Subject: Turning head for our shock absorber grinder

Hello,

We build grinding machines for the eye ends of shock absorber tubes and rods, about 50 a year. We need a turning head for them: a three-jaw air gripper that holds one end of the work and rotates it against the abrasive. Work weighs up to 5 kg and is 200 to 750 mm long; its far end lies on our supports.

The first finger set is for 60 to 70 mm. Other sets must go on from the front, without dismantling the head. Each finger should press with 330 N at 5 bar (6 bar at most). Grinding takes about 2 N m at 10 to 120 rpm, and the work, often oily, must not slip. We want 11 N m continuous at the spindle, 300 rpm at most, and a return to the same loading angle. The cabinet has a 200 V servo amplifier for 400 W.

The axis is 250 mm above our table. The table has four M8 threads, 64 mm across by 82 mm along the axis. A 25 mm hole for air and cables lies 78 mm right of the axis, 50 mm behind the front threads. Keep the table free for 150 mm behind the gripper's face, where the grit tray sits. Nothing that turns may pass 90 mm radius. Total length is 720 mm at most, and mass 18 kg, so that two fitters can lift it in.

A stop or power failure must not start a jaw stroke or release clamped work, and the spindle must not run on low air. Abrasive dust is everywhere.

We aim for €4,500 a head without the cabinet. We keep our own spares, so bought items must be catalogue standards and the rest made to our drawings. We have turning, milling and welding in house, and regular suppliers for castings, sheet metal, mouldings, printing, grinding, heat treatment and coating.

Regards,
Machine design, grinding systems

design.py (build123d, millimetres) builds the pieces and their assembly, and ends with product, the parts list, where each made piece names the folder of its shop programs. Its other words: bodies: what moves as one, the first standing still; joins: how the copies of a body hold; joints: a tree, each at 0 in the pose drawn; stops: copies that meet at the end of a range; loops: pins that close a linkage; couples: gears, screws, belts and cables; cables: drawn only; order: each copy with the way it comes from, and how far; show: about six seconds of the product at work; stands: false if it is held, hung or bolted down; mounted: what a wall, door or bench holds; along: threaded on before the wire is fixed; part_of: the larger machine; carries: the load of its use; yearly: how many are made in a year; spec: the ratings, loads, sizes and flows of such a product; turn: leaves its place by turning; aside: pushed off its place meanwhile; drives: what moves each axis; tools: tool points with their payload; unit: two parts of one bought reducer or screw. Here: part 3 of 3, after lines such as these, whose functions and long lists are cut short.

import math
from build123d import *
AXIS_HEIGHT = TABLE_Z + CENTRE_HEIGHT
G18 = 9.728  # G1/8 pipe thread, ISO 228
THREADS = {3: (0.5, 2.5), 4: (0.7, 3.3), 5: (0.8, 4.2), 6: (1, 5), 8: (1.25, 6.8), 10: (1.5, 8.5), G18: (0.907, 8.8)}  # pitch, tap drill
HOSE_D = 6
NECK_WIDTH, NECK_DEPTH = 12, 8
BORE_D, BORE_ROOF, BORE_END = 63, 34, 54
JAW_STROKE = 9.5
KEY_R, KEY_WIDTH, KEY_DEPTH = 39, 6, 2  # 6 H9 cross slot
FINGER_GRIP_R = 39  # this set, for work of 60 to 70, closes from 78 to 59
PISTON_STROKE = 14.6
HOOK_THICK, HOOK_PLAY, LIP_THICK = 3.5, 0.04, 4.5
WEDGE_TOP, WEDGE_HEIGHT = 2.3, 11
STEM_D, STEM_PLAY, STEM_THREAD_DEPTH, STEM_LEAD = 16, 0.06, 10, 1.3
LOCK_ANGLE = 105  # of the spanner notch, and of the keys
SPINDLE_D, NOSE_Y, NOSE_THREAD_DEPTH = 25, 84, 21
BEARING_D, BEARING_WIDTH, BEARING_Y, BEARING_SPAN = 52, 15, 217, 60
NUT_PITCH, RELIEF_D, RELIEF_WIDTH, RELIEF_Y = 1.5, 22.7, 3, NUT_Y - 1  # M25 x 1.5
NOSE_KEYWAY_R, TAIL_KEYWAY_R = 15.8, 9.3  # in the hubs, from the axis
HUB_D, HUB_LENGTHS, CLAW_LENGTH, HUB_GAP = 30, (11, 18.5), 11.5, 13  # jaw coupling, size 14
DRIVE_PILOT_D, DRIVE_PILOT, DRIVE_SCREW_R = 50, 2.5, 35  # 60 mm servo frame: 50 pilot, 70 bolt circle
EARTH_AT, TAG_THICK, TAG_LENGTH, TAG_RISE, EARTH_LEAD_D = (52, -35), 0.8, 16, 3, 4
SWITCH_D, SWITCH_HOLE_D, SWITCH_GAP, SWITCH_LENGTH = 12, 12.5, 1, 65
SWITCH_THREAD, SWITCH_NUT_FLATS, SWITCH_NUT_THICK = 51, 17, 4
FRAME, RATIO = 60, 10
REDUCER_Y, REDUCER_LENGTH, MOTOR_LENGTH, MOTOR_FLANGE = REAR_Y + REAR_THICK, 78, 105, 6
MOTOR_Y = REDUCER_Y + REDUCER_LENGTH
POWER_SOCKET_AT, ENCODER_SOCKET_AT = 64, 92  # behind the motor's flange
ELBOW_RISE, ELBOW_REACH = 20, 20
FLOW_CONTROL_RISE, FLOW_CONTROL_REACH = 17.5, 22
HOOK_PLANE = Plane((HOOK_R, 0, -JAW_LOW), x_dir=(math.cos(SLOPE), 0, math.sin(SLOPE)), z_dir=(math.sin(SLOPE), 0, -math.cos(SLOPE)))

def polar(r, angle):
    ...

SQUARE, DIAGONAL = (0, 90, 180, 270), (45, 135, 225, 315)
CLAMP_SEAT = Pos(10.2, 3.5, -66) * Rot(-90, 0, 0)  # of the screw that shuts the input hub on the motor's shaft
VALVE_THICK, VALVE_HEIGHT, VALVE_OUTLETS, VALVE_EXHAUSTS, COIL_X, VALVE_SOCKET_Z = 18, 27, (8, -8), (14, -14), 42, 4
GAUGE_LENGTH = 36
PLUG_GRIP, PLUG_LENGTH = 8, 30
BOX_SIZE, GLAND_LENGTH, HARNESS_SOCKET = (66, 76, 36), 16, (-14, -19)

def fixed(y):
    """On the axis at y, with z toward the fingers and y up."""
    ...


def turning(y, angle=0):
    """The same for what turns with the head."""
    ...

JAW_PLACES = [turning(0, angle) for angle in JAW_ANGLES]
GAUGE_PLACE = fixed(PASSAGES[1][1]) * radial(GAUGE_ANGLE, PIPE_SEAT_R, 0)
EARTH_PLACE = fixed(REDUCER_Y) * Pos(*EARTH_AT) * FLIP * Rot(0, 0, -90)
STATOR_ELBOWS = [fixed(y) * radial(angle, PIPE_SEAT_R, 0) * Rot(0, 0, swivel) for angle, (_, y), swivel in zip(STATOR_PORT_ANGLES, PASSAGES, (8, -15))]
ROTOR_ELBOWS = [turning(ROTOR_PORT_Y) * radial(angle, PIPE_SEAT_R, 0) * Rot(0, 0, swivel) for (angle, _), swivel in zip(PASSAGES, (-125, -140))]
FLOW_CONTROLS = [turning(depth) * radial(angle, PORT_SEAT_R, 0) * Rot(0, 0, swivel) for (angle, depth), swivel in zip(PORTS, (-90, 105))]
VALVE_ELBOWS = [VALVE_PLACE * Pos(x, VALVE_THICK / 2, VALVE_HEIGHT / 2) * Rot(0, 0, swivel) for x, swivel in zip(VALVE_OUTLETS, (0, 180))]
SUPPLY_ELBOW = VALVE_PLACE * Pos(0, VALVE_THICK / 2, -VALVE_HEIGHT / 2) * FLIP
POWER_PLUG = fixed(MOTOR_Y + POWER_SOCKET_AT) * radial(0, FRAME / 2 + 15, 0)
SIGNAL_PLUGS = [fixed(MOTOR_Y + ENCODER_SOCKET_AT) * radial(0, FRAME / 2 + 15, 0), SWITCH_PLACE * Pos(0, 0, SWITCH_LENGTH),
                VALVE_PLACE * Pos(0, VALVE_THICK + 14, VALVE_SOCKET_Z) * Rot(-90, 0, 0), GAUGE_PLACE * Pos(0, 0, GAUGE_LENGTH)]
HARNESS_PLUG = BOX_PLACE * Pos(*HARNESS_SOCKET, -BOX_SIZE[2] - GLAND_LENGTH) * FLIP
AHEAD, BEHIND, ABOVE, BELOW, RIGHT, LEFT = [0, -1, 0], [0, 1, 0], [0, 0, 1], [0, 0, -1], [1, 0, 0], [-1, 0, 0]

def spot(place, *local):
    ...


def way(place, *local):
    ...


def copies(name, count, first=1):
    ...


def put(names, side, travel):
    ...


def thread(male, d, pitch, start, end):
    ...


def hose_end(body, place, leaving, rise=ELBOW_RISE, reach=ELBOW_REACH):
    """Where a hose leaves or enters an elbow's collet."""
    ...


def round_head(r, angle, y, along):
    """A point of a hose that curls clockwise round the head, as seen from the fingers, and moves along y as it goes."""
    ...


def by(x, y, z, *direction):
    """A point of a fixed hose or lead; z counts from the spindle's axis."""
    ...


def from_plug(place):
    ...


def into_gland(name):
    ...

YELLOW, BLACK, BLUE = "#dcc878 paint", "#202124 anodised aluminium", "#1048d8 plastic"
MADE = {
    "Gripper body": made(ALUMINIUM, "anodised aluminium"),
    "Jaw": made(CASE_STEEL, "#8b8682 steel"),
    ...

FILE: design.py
STANDARD = {
    "Foot washer": "ISO7089 M8", "Head plate dowel": "ISO2338 6x16", "Head plate screw": "ISO4762 M8x25", "Housing screw": "ISO4762 M6x25",
    "Foot dowel": "ISO2338 6x20", "Hub set screw": "ISO4026 M4x6", "Bearing cap screw": "ISO4762 M5x16", "Union cap screw": "ISO4762 M5x25",
    "Nose screw": "ISO4762 M8x25", "Rotor dowel": "ISO2338 4x10", "Bridge washer": "ISO7089 M10", "Adapter dowel": "ISO2338 5x12", "Piston bolt": "ISO7380 M6x12",
    "Rear plate screw": "ISO4762 M5x16", "Reducer screw": "ISO4762 M5x16", "Motor screw": "ISO4762 M4x12", "Input clamp screw": "ISO4762 M4x12", "Bracket screw": "ISO4762 M10x20",
    "Earth screw": "ISO4762 M5x8", "Connector screw": "ISO4762 M4x10", "Valve screw": "ISO4762 M3x25",
}
REDUCER = "planetary reducer 60 mm, 10:1, 15 N m, with clamping input hub"
MOTOR = "AC servo motor 60 mm, 200 V 400 W, 1.27 N m, 3000 rpm, with 17-bit encoder and thermal protector"
BEARINGS = (  # with the grams of the inner ring, and of the rest
    ("Spindle", "angular-contact ball bearing 7205-B-2RS, 25 x 52 x 15, sealed and greased, ground flush for pairing", 42, 88),
    ("Union", "ball bearing 6809-2RS, 45 x 58 x 7", 15, 25), ("Rear union", "ball bearing 6807-2RS, 35 x 47 x 7", 11, 19))
PIPE_PITCH = THREADS[G18][0]
BOUGHT = {
    "Foot screw": {"bought": "ISO4762 M8x25", "finish": "stainless steel", "hosted": True},
    **{name: {"bought": f"ISO4762 {size}", "finish": "stainless steel"}
       for name, size in (("Bridge screw", "M10x35"), ("Side plate screw", "M6x22"), ("Adapter screw", "M6x25"), ("Gripper screw", "M6x65"),
                          ("Inner finger screw", "M5x12"))},
    "Bracket nut": {"bought": "ISO4032 M10", "finish": "#b79a5c zinc steel"},
    "Stem seal": {"bought": "pneumatic rod seal with wiper lip, 16 x 21 x 3, NBR", "material": "rubber NBR", "finish": "black rubber", "grams": 0.5},
    "Piston seal": {"bought": "ORING 58.5x2.5", "material": "rubber NBR"},
    "Cover seal": {"bought": "ORING 60.5x2", "material": "rubber NBR"},
    "Passage seal": {"bought": "ORING 4x1", "material": "rubber NBR"},
    "Magnet": {"bought": "bonded NdFeB ring magnet 60 x 50 x 2.5, magnetised along its axis", "material": "steel", "finish": "dark grey plastic", "grams": 13},
    "Sealing washer": {"bought": "bonded sealing washer M6, steel with NBR lip", "material": "steel", "finish": "zinc steel", "grams": 0.5},
    "Rotary seal": {"bought": "rotary seal 40 x 44.9 x 2.2, carbon-filled PTFE glide ring on an NBR O-ring, greased", "material": "rubber NBR", "finish": "black rubber", "grams": 1},
    "Shaft seal": {"bought": "radial shaft seal DIN 3760 AS 32 x 45 x 7, NBR, with dust lip", "material": "rubber NBR", "finish": "black rubber", "grams": 8},
    "Switch grommet": {"bought": "plug grommet for a 16 mm hole, bore 12, NBR", "material": "rubber NBR", "finish": "black rubber", "grams": 1},
    "Stay bush": {"bought": "rubber sleeve 6 x 10 x 10, NBR 60 Shore A", "material": "rubber NBR", "finish": "black rubber", "grams": 0.7},
    **{f"{name} bearing {ring} ring": {"bought": label, "material": "bearing steel 100Cr6", "finish": "steel", "grams": grams}
       for name, label, *masses in BEARINGS for ring, grams in zip(("inner", "outer"), masses)},
    "Union circlip": {"bought": "circlip DIN 471, 35 x 1.5", "material": "spring steel", "finish": "blackened steel", "flexible": True, "grams": 4},
    "Cover circlip": {"bought": "circlip DIN 472, 65 x 2.5", "material": "spring steel", "finish": "blackened steel", "flexible": True, "grams": 18},
    "Centre cap screw": {"bought": "countersunk screw ISO 7046 M3x8, cross recess", "material": "stainless steel 304", "finish": "stainless steel", "grams": 0.5,
                         "threads": [thread(True, 3, 0.5, (0, 0, -1.25), (0, 0, -8))]},
    "Side plate spring washer": {"bought": "spring washer DIN 7980 M6", "material": "spring steel", "finish": "zinc steel", "grams": 0.6},
    "Bridge spring washer": {"bought": "spring washer DIN 7980 M10", "material": "spring steel", "finish": "zinc steel", "grams": 2.3},
    "Nose key": {"bought": "parallel key DIN 6885 A 8 x 7 x 18", "material": "steel C45", "finish": "steel", "grams": 7},
    "Tail key": {"bought": "parallel key DIN 6885 AB 5 x 5 x 16", "material": "steel C45", "finish": "steel", "grams": 3},
    "Locknut": {"bought": "self-locking bearing nut KMK 5, M25 x 1.5", "material": "steel", "finish": "steel", "grams": 35,
                "threads": [thread(False, SPINDLE_D, NUT_PITCH, (0, 0, 0), (0, 0, -9))]},
    **{name: {"bought": f"jaw coupling hub, size 14, {length} long, bore 14 with keyway", "material": "steel", "finish": "blackened steel", "grams": grams,
              "threads": [thread(False, 4, 0.7, (HUB_D / 2, 0, length / 2), (TAIL_KEYWAY_R, 0, length / 2))]}
       for name, length, grams in zip(("Coupling hub", "Long coupling hub"), HUB_LENGTHS, (55, 87))},
    "Coupling spider": {"bought": "jaw coupling spider, size 14, 64 Shore D, 16 N m", "material": "TPU", "finish": "green plastic", "grams": 5},
    "Reducer case": {"bought": REDUCER, "material": "steel", "finish": "aluminium", "grams": 620,
                     "threads": [thread(False, d, THREADS[d][0], (*polar(DRIVE_SCREW_R, a), z0), (*polar(DRIVE_SCREW_R, a), z1))
                                 for d, z0, z1 in ((5, 0, -10), (4, -REDUCER_LENGTH, 10 - REDUCER_LENGTH)) for a in DIAGONAL]},
    "Reducer output": {"bought": REDUCER, "material": "steel", "finish": "steel", "grams": 280},
    "Reducer input": {"bought": REDUCER, "material": "steel", "finish": "steel", "grams": 80,
                      "threads": [thread(False, 4, 0.7, spot(CLAMP_SEAT, 0, 0, -4.25), spot(CLAMP_SEAT, 0, 0, -14))]},
    "Motor case": {"bought": MOTOR, "material": "aluminium", "finish": "black paint", "grams": 900,
                   "threads": [thread(True, d, 1, (FRAME / 2 + 5, 0, -at), (FRAME / 2 + 15, 0, -at)) for d, at in ((16, POWER_SOCKET_AT), (12, ENCODER_SOCKET_AT))]},
    "Motor rotor": {"bought": MOTOR, "material": "steel", "finish": "steel", "grams": 330},
    "Elbow": {"bought": "push-in swivel elbow for 6 mm hose, taper thread R1/8 with sealant, 10 bar", "material": "brass", "finish": "nickel", "grams": 19,
              "threads": [thread(True, G18, PIPE_PITCH, (0, 0, 0), (0, 0, -7))]},
    "Flow control": {"bought": "push-in flow control elbow for 6 mm hose, M5 with sealing washer, 10 bar", "material": "PBT", "finish": "white plastic", "grams": 6,
                      "threads": [thread(True, 5, 0.8, (0, 0, 0), (0, 0, -4))]},
    "Valve": {"bought": "5/2 double solenoid valve G1/8, bistable, with push buttons and central M12 socket, 24 V 2.5 W, 8 bar",
              "material": "aluminium", "finish": "light grey paint", "grams": 170,
              "threads": [*(thread(False, G18, PIPE_PITCH, (x, VALVE_THICK / 2, side * VALVE_HEIGHT / 2), (x, VALVE_THICK / 2, side * (VALVE_HEIGHT / 2 - 8.5)))
                            for side, places in ((1, VALVE_OUTLETS), (-1, (0, *VALVE_EXHAUSTS))) for x in places),
                          thread(True, 12, 1, (0, VALVE_THICK + 4, VALVE_SOCKET_Z), (0, VALVE_THICK + 14, VALVE_SOCKET_Z))]},
    "Pressure switch": {"bought": "pressure switch G1/8 with sealing ring, 10 bar, makes above 4.5 bar, PNP, 24 V, M12 socket", "material": "brass", "finish": "nickel", "grams": 35,
                        "threads": [thread(True, G18, PIPE_PITCH, (0, 0, 0), (0, 0, -7)), thread(True, 12, 1, (0, 0, GAUGE_LENGTH - 10), (0, 0, GAUGE_LENGTH))]},
    "Silencer": {"bought": "sintered silencer G1/8", "material": "brass", "finish": "brass", "grams": 6, "threads": [thread(True, G18, PIPE_PITCH, (0, 0, 0), (0, 0, -6))]},
    "Home switch": {"bought": "inductive proximity switch M12 x 1, flush, 2 mm, PNP, 24 V, short-circuit proof", "material": "brass", "finish": "nickel", "grams": 28,
                    "threads": [thread(True, SWITCH_D, 1, (0, 0, 0), (0, 0, SWITCH_THREAD)), thread(True, SWITCH_D, 1, (0, 0, SWITCH_LENGTH - 10), (0, 0, SWITCH_LENGTH))]},
    "Switch nut": {"bought": "sensor lock nut M12 x 1, 17 across flats", "material": "brass", "finish": "nickel", "grams": 4,
                   "threads": [thread(False, SWITCH_D, 1, (0, 0, 0), (0, 0, SWITCH_NUT_THICK))]},
    "Earth tag": {"bought": "ring terminal M5 for a 4 mm2 earth lead", "material": "copper", "finish": "copper", "grams": 1.5},
    "Earth lock washer": {"bought": "spring washer DIN 7980 M5", "material": "spring steel", "finish": "zinc steel", "grams": 0.4},
    "Base connector": {"bought": "connector box IP65 with six glands, an earth terminal and a keyed M23 hybrid socket, 400 V 16 A", "material": "aluminium", "finish": "dark grey paint", "grams": 190,
                       "threads": [thread(True, 23, 1, (*HARNESS_SOCKET, -BOX_SIZE[2] - 4), (*HARNESS_SOCKET, -BOX_SIZE[2] - GLAND_LENGTH))]},
    **{name: {"bought": label, "material": "PA6", "finish": "black plastic", "grams": grams, "threads": [thread(False, d, 1, (0, 0, 0), (0, 0, -PLUG_GRIP))]}
       for name, label, d, grams in (("Power plug", "keyed motor plug M16, 4 poles, 400 V 12 A", 16, 25), ("Signal plug", "keyed plug M12, 30 V 2 A", 12, 12),
                                     ("Harness plug", "keyed hybrid plug M23, 400 V 16 A", 23, 60))},
    "Table grommet": {"bought": "open snap bushing for a 25 mm hole in the machine's table", "material": "PA6", "finish": "black plastic", "grams": 2},
}

JAW_BODIES = [f"jaw {n}" for n in (1, 2, 3)]
JAW_WAYS = [way(place, 1, 0, 0) for place in JAW_PLACES]
ELBOW_WAYS = [way(place, 0, 0, 1) for place in STATOR_ELBOWS + ROTOR_ELBOWS + VALVE_ELBOWS + [SUPPLY_ELBOW]]
KEY_WAY = way(turning(0, LOCK_ANGLE), 1, 0, 0)
AIR_BAR, AIR_PEAK_BAR = 5, 6
GRIP_FORCE, PAYLOAD_KG, TOOL_Y = 330, 5, -50  # each finger's force, and where the work is held
CLOSING_AREA = math.pi / 4 * (BORE_D ** 2 - STEM_D ** 2)


def bearing(name, n):
    return [f"{name} bearing inner ring-{n}", f"{name} bearing outer ring-{n}"]


product = {
    "name": "Three-jaw pneumatic gripper on a turning head",
    "yearly": 50,
    "part_of": "shock absorber grinding machine",
    "stands": False,
    "mounted": ["Pedestal foot-1", *copies("Foot screw", 4), "Table grommet-1"],
    "pieces": {**{name: {"folder": name.lower().replace(" ", "_"), **piece} for name, piece in MADE.items()},
               **{name: {"bought": label} for name, label in STANDARD.items()}, **BOUGHT},
    "bodies": {
        "frame": ["Pedestal foot-1"],
        "spindle": ["Spindle-1", *copies("Spindle bearing inner ring", 2), "Inner spacer-1", "Locknut-1", "Tail key-1", "Home flag-1",
                    "Coupling hub-1", "Long coupling hub-1", *copies("Hub set screw", 2), "Coupling spider-1", "Reducer output-1", "Flinger-1", "Nose key-1",
                    "Union rotor-1", "Union bearing inner ring-1", "Rear union bearing inner ring-1", "Union circlip-1",
                    "Rotor flange-1", "Rotor dowel-1", *copies("Passage seal", 2), *copies("Elbow", 2, first=3),
                    "Nose washer-1", "Nose screw-1", "Adapter-1", *copies("Adapter dowel", 2), *copies("Adapter screw", 6),
                    "Gripper body-1", "Stem bush-1", "Stem seal-1", "Rear cover-1", "Cover seal-1", "Cover circlip-1", "Centre cap-1", *copies("Centre cap screw", 3),
                    *copies("Flow control", 2), *copies("Gripper screw", 3)],
        "motor rotor": ["Motor rotor-1", "Reducer input-1", "Input clamp screw-1"],
        "piston": ["Piston-1", "Wedge-1", "Piston seal-1", "Magnet-1", "Sealing washer-1", "Piston bolt-1"],
        **{body: [f"{name}-{n}" for name in ("Jaw", "Finger", "Inner finger screw")] for n, body in enumerate(JAW_BODIES, 1)},
    },
    "joins": [
        # MIG fillet welds, whose beads are not drawn
        ["Pedestal web-1", "Pedestal foot-1", "weld"], ["Pedestal channel-1", "Pedestal web-1", "weld"], ["Pedestal channel-1", "Pedestal foot-1", "weld"],
        ["Pedestal rib-1", "Pedestal channel-1", "weld"], ["Pedestal rib-1", "Pedestal foot-1", "weld"],
        *[[dowel, "Pedestal web-1", "press"] for dowel in copies("Head plate dowel", 2)],
        *[[dowel, "Adapter-1", "press"] for dowel in copies("Adapter dowel", 2)],
        *[[ring, "Spindle-1", "press"] for ring in copies("Spindle bearing inner ring", 2)],
        *[[dowel, "Pedestal foot-1", "press"] for dowel in copies("Foot dowel", 2)],
        ["Union bearing inner ring-1", "Union rotor-1", "press"], ["Rear union bearing inner ring-1", "Union rotor-1", "press"],
        ["Rotor dowel-1", "Rotor flange-1", "press"], *[[bush, "Union housing-1", "press"] for bush in copies("Stay bush", 2)],
        ["Shaft seal-1", "Bearing cap-1", "press"], ["Switch grommet-1", "Bearing housing-1", "press"],
        # The stem bush goes in with anaerobic sealant, and the closing air presses it on its flange
        ["Stem bush-1", "Gripper body-1", "press"], ["Magnet-1", "Piston-1", "glue"],
        ["Union circlip-1", "Union rotor-1", "snap"], ["Cover circlip-1", "Gripper body-1", "snap"],
        ["Motor rotor-1", "Reducer input-1", "clamp"],
    ],

    "joints": [
        {"name": "turn", "type": "hinge", "on": "frame", "moves": "spindle", "at": [0, BEARING_Y, AXIS_HEIGHT], "axis": AHEAD},
        {"name": "motor", "type": "hinge", "on": "frame", "moves": "motor rotor", "at": [0, MOTOR_Y, AXIS_HEIGHT], "axis": AHEAD},
        {"name": "grip", "type": "slide", "on": "spindle", "moves": "piston", "at": [0, BORE_ROOF, AXIS_HEIGHT], "axis": BEHIND, "range": [0, PISTON_STROKE]},
        *[{"name": body, "type": "slide", "on": "spindle", "moves": body, "at": spot(place, KEY_R, 0, -NECK_DEPTH), "axis": way(place, -1, 0, 0), "range": [0, JAW_STROKE]}
          for body, place in zip(JAW_BODIES, JAW_PLACES)],
    ],
    "stops": [{"joint": "grip", "at": 0, "between": ["Piston-1", "Gripper body-1"]}, {"joint": "grip", "at": PISTON_STROKE, "between": ["Piston-1", "Rear cover-1"]}],
    "loops": [{"type": "slot", "between": [body, "piston"], "at": spot(place * HOOK_PLANE.location, -HOOK_THICK / 2, 0, WEDGE_HEIGHT), "axis": way(place, 0, 1, 0),
               "along": way(place * HOOK_PLANE.location, 0, 0, 1)} for body, place in zip(JAW_BODIES, JAW_PLACES)],
    "couples": [{"follows": "motor", "drive": "turn", "ratio": RATIO, "between": ["Reducer input-1", "Reducer output-1"], "unit": True}],
    # Turn: 1.27 N m x 10 x 0.9, and the servo drive limits the peak to the reducer's 30 N m. Grip: the closing pull at 5 and at 6 bar
    # At 5 bar, less 150 N for the seals, the wedge gives 474 N a jaw at a friction angle of 9.6 degrees, and the guides leave 355 N of that at the work.
    # The plain fingers then pass 4.8 N m to dry work of 60, and 3.2 to oily work; grinding asks about 2. Union and shaft seal take 1.2 to 1.8 N m.
    # So while work is clamped the controller sets the drive's torque limit to 4 N m and stops on reaching it: the drive gives way before the work slips
    "drives": [
        {"joint": "turn", "by": ["Motor case-1", "Motor rotor-1"], "rated": 11, "peak": 30, "speed": 1800},
        {"joint": "grip", "by": ["Gripper body-1", "Piston-1"], "rated": round(CLOSING_AREA * AIR_BAR / 10), "peak": round(CLOSING_AREA * AIR_PEAK_BAR / 10), "speed": 75},
    ],
    "tools": [{"on": "Gripper body-1", "at": [0, TOOL_Y, AXIS_HEIGHT], "payload_kg": PAYLOAD_KG}],
    "carries": [{"on": copies("Finger", 3), "newtons": 10 * PAYLOAD_KG}],
    # Supplies, all from the machine's cabinet through the table. The cabinet is left out, and must hold the protection that is named here:
    #   200 V three-phase, 2.8 A rated and 8.4 A peak, from the servo drive behind a 6 A breaker -> harness -> base connector -> power lead (4 x 0.75 mm2) -> motor
    #   5 V 0.2 A from the servo drive -> harness -> encoder lead (screened, 3 pairs) -> encoder
    #   24 V 0.5 A from the control supply, fused 1 A -> harness -> switch lead (3 cores) -> home switch, back to the drive's home input;
    #                                                            -> pressure lead (3 cores) -> pressure switch, back to the drive's enable input;
    #                                                            -> valve lead (3 cores, 0.1 A) -> the valve's open and close coils, from two controller outputs
    #   earth -> harness -> base connector's terminal -> power lead -> motor case; -> earth lead (4 mm2) -> earth screw on the rear plate.
    #            The pedestal stands on the machine's earthed table with its bare sole
    #   air at 5 bar from a lockable dump valve, the filter regulator and a check valve -> supply hose -> valve P;
    #            A -> upper union port -> rear gripper port (opens); B -> lower union port -> pressure switch and front gripper port (closes)
    # The machine's stop button brakes the servo, then drops its safe torque off inputs, and cuts both coils. The valve's spool stays where it is, so neither
    # a stop nor a broken lead starts a stroke: open jaws stay open, clamped work stays clamped, and the valve's buttons or the dump valve free it.
    # The spindle runs only while the pressure switch finds 4.5 bar in the union's closing groove. If that falls, the servo stops in 0.05 s,
    # while the flow control on the closing port still holds the air back. The open coil is enabled only at standstill. The head works only behind the machine's guards.
    # Each hose ends at its collet, though it goes on to the socket's floor, and each lead is one line for all its cores
    "cables": [
        {"d": HOSE_D, "finish": BLUE, "through": [hose_end("frame", SUPPLY_ELBOW, True), by(48, 250, -220, 0.4, -0.25, -1), by(72, 239, -249, 0.6, -0.25, -1), by(77, 237, -260, 0.4, -0.1, -1)]},
        {"d": HOSE_D, "finish": BLUE, "through": [
            hose_end("frame", STATOR_ELBOWS[0], True), by(6, 196, 85, 0.7, 1, 0.3), by(48, 222, 85, 1, 0.35, -0.4), by(82, 229, 46, 0.4, 0.05, -1),
            by(88, 231, -15, -0.05, 0.05, -1), by(75, 238, -80, -0.35, 0.2, -1), hose_end("frame", VALVE_ELBOWS[0], False)]},
        {"d": HOSE_D, "finish": BLUE, "through": [
            hose_end("frame", STATOR_ELBOWS[1], True), by(-58, 215, -98, -0.2, 1, -0.7), by(-52, 245, -126, 0.7, 0.7, -0.5), hose_end("frame", VALVE_ELBOWS[1], False)]},
        {"d": HOSE_D, "finish": BLUE, "through": [
            hose_end("spindle", ROTOR_ELBOWS[0], True), round_head(71, 38, 63, -0.6), round_head(68, 10, 50, -0.2),
            hose_end("spindle", FLOW_CONTROLS[1], False, FLOW_CONTROL_RISE, FLOW_CONTROL_REACH)]},
        {"d": HOSE_D, "finish": BLUE, "through": [
            hose_end("spindle", ROTOR_ELBOWS[1], True), ["spindle", spot(fixed(56), *polar(68, 234), 0), [0.2, -1, 0.1]],
            hose_end("spindle", FLOW_CONTROLS[0], False, FLOW_CONTROL_RISE, FLOW_CONTROL_REACH)]},
        {"d": 7, "finish": "black rubber", "through": [from_plug(POWER_PLUG), by(103, 478, 16, 0, -1, 0.4), into_gland("power")]},
        {"d": 5, "finish": "black rubber", "through": [from_plug(SIGNAL_PLUGS[0]), by(120, 490, 20, 0, -1, 0.3), into_gland("encoder")]},
        {"d": 5, "finish": "black rubber", "through": [from_plug(SIGNAL_PLUGS[1]), by(164, 350, 8, 0, 1, 0.2), by(164, 420, 28, 0, 1, 0.2), by(142, 441, 36, -1, 0, 0.1), into_gland("switch")]},
        {"d": 5, "finish": "black rubber", "through": [from_plug(SIGNAL_PLUGS[2]), by(20, 400, -110, 0.6, 1, 0.7), by(108, 448, -45, 0.5, 0, 1), into_gland("valve")]},
        {"d": 5, "finish": "black rubber", "through": [
            from_plug(SIGNAL_PLUGS[3]), by(30, 170, -138, 0.4, 1, -0.1), by(62, 240, -146, 0.2, 1, 0), by(100, 380, -110, 0.4, 1, 0.5), by(138, 452, -30, 0, 0.2, 1), into_gland("pressure")]},
        {"d": 9, "finish": "black rubber", "through": [
            from_plug(HARNESS_PLUG), by(80, 486, -45, -0.2, 0, -1), by(56, 400, -140, -0.15, -1, -0.45), by(50, 303, -198, 0, -1, -0.6), by(59, 261, -229, 0.8, -0.9, -0.8), by(77, 247.5, -249, 0.6, -0.35, -1), by(82.5, 245, -260, 0.45, -0.15, -1)]},
        {"d": EARTH_LEAD_D, "finish": "#9ab82a plastic", "through": [
            ["frame", spot(EARTH_PLACE, TAG_LENGTH, 0, TAG_RISE), way(EARTH_PLACE, 1, 0, 0)], by(49, 388, 1, -0.1, 1, 0.3), by(44, 422, 10, 0.05, 1, 0.2),
            by(61, 436, 16, 1, 0, 0.15), into_gland("earth")]},
    ],
    "order": [
        {"put": ["Pedestal foot-1"]},
        put("Pedestal web-1", ABOVE, 30), put("Pedestal channel-1", AHEAD, 70), put("Pedestal rib-1", AHEAD, 50),
        put(copies("Foot washer", 4), ABOVE, 15), put(copies("Foot screw", 4), ABOVE, 35), put("Table grommet-1", ABOVE, 15),
        put(copies("Head plate dowel", 2), BEHIND, 20), put("Head plate-1", BEHIND, 30), put(copies("Head plate screw", 4), BEHIND, 45),
        put("Bearing housing-1", AHEAD, 140), put(copies("Housing screw", 4), AHEAD, 45),
        {"group": "spindle", "steps": [
            {"put": ["Spindle-1"]}, put(bearing("Spindle", 1), BEHIND, 115), put("Inner spacer-1", BEHIND, 100), put("Outer spacer-1", BEHIND, 100),
            put(bearing("Spindle", 2), BEHIND, 55), put("Locknut-1", BEHIND, 40), put("Tail key-1", KEY_WAY, 25), put("Home flag-1", BEHIND, 30),
            put("Coupling hub-1", BEHIND, 25), put("Hub set screw-1", KEY_WAY, 25), put("Coupling spider-1", BEHIND, 25)]},
        {"group": "cap", "steps": [{"put": ["Bearing cap-1"]}, put("Shaft seal-1", AHEAD, 15)]},
        put("@spindle", AHEAD, 130), put("@cap", AHEAD, 140), put(copies("Bearing cap screw", 4), AHEAD, 30), put("Flinger-1", AHEAD, 130),
        {"group": "union", "steps": [
            # Each bearing is pressed on by its inner ring, up to a shoulder; the outer rings slide into their seats
            {"put": ["Union rotor-1"]}, put(bearing("Union", 1), BEHIND, 90),
            {"group": "stator", "steps": [
                {"put": ["Union housing-1"]}, put("Rotary seal-2", AHEAD, 45), put("Rotary seal-1", AHEAD, 30), put("Rotary seal-3", BEHIND, 30),
                put("Stay bush-1", LEFT, 20), put("Stay bush-2", RIGHT, 20)]},
            put("@stator", BEHIND, 95), put("Union cap-1", BEHIND, 35), put(copies("Union cap screw", 4), BEHIND, 40),
            put(bearing("Rear union", 1), BEHIND, 25), put("Union circlip-1", BEHIND, 15),
            put("Pressure switch-1", way(GAUGE_PLACE, 0, 0, 1), 20), *[put(f"Elbow-{n}", ELBOW_WAYS[n - 1], 20) for n in (1, 2)]]},
        put("@union", AHEAD, 115), put("Nose key-1", KEY_WAY, 25),
        {"group": "flange", "steps": [
            {"put": ["Rotor flange-1"]}, put("Rotor dowel-1", BEHIND, 15), put(copies("Passage seal", 2), BEHIND, 10),
            *[put(f"Elbow-{n}", ELBOW_WAYS[n - 1], 20) for n in (3, 4)]]},
        put("@flange", AHEAD, 35), put("Nose washer-1", AHEAD, 15), put("Nose screw-1", AHEAD, 35),
        put("Bridge-1", ABOVE, 30), put(copies("Bridge washer", 2), ABOVE, 15), put(copies("Bridge spring washer", 2), ABOVE, 15), put(copies("Bridge screw", 2), ABOVE, 45),
        *[put(names, side, 35) for side, n in ((LEFT, 1), (RIGHT, 2))
          for names in (f"Side plate-{n}", copies("Side plate spring washer", 2, first=2 * n - 1), copies("Side plate screw", 2, first=2 * n - 1))],
        {"group": "adapter", "steps": [{"put": ["Adapter-1"]}, put("Adapter dowel-1", AHEAD, 15), put("Adapter dowel-2", BEHIND, 15)]},
        put("@adapter", AHEAD, 30), put(copies("Adapter screw", 6), AHEAD, 40),
        {"group": "gripper", "steps": [
            {"put": ["Gripper body-1"]}, {"group": "bush", "steps": [{"put": ["Stem bush-1"]}, put("Stem seal-1", AHEAD, 10)]}, put("@bush", BEHIND, 50),
            *[put(f"Jaw-{n}", side, 40) for n, side in enumerate(JAW_WAYS, 1)],
            # An elastic ring round the drawn-back jaws keeps them against the wedge's heads, so that they hook on and follow by themselves
            {**put("Wedge-1", AHEAD, 50), "aside": {f"Jaw-{n}": [15 * v for v in side] for n, side in enumerate(JAW_WAYS, 1)}},
            {"group": "piston", "steps": [{"put": ["Piston-1"]}, put("Piston seal-1", BEHIND, 15), put("Magnet-1", BEHIND, 10)]},
            put("@piston", BEHIND, 45), put("Sealing washer-1", BEHIND, 35), put("Piston bolt-1", BEHIND, 50),
            {"group": "cover", "steps": [{"put": ["Rear cover-1"]}, put("Cover seal-1", AHEAD, 10)]},
            put("@cover", BEHIND, 20), put("Cover circlip-1", BEHIND, 15), put("Centre cap-1", AHEAD, 15), put(copies("Centre cap screw", 3), AHEAD, 20),
            *[put(f"Flow control-{n}", way(place, 0, 0, 1), 15) for n, place in enumerate(FLOW_CONTROLS, 1)]]},
        put("@gripper", AHEAD, 30), put(copies("Gripper screw", 3), AHEAD, 90),
        put(copies("Finger", 3), AHEAD, 20), put(copies("Inner finger screw", 3), AHEAD, 30),
        {"group": "drive", "steps": [
            {"put": ["Rear plate-1"]}, put(["Reducer case-1", "Reducer output-1", "Reducer input-1"], BEHIND, 70), put(copies("Reducer screw", 4), AHEAD, 25),
            put("Long coupling hub-1", AHEAD, 30), put("Hub set screw-2", KEY_WAY, 25)]},
        put("@drive", BEHIND, 50), put(copies("Rear plate screw", 4), BEHIND, 25),
        put(["Motor case-1", "Motor rotor-1"], BEHIND, 40), put(copies("Motor screw", 4), BEHIND, 20), put("Input clamp screw-1", ABOVE, 45),
        {"group": "switch", "steps": [{"put": ["Switch bracket-1"]}, put("Home switch-1", RIGHT, 55), put("Switch nut-1", LEFT, 50), put("Switch nut-2", RIGHT, 30)]},
        put("Switch grommet-1", RIGHT, 20), put("@switch", RIGHT, 40), put(copies("Bracket screw", 2), BEHIND, 35), put(copies("Bracket nut", 2), AHEAD, 25),
        put("Base connector-1", BEHIND, 30), put(copies("Connector screw", 2), BEHIND, 20),
        put("Earth tag-1", BEHIND, 15), put("Earth lock washer-1", BEHIND, 15), put("Earth screw-1", BEHIND, 20),
        {"group": "valve", "steps": [{"put": ["Valve-1"]}, put(copies("Silencer", 2), BELOW, 15), *[put(f"Elbow-{n}", ELBOW_WAYS[n - 1], 15) for n in (5, 6, 7)]]},
        put("@valve", BEHIND, 50), put(copies("Valve screw", 2), BEHIND, 35),
        put(["Power plug-1", "Signal plug-1", "Signal plug-2"], RIGHT, 20), put(["Signal plug-3", "Harness plug-1"], BEHIND, 20),
        put("Signal plug-4", way(GAUGE_PLACE, 0, 0, 1), 20), put(copies("Foot dowel", 2), ABOVE, 340),
    ],
    "show": [{"move": {"grip": PISTON_STROKE}, "seconds": 1}, {"move": {"turn": 720}, "seconds": 4}, {"move": {"grip": 0}, "seconds": 1}],
    "spec": {
        "grams": 15100,
        "volts": 200, "watts": 400,
        "work": [{"drive": "grip", "by": "fluid", "out": "jaw 1", "travel": JAW_STROKE, "newtons": GRIP_FORCE, "rated": round(CLOSING_AREA * AIR_BAR / 10)}],
        "loads": [*({"on": f"Finger-{n}", "newtons": GRIP_FORCE, "way": side, "at": spot(place, FINGER_GRIP_R, 0, -TOOL_Y)} for n, (place, side) in enumerate(zip(JAW_PLACES, JAW_WAYS), 1)),
                  {"joint": "turn", "newton_metres": 11}, {"in": "Gripper body-1", "bar": AIR_PEAK_BAR}],
        "flows": [{"of": "air", "bar": AIR_PEAK_BAR, "in": spot(inlet, ELBOW_REACH - 3, 0, ELBOW_RISE), "out": spot(outlet, ELBOW_REACH - 3, 0, ELBOW_RISE), "bore": 2}
                  for inlet, outlet in zip(STATOR_ELBOWS, ROTOR_ELBOWS)],
    },
}
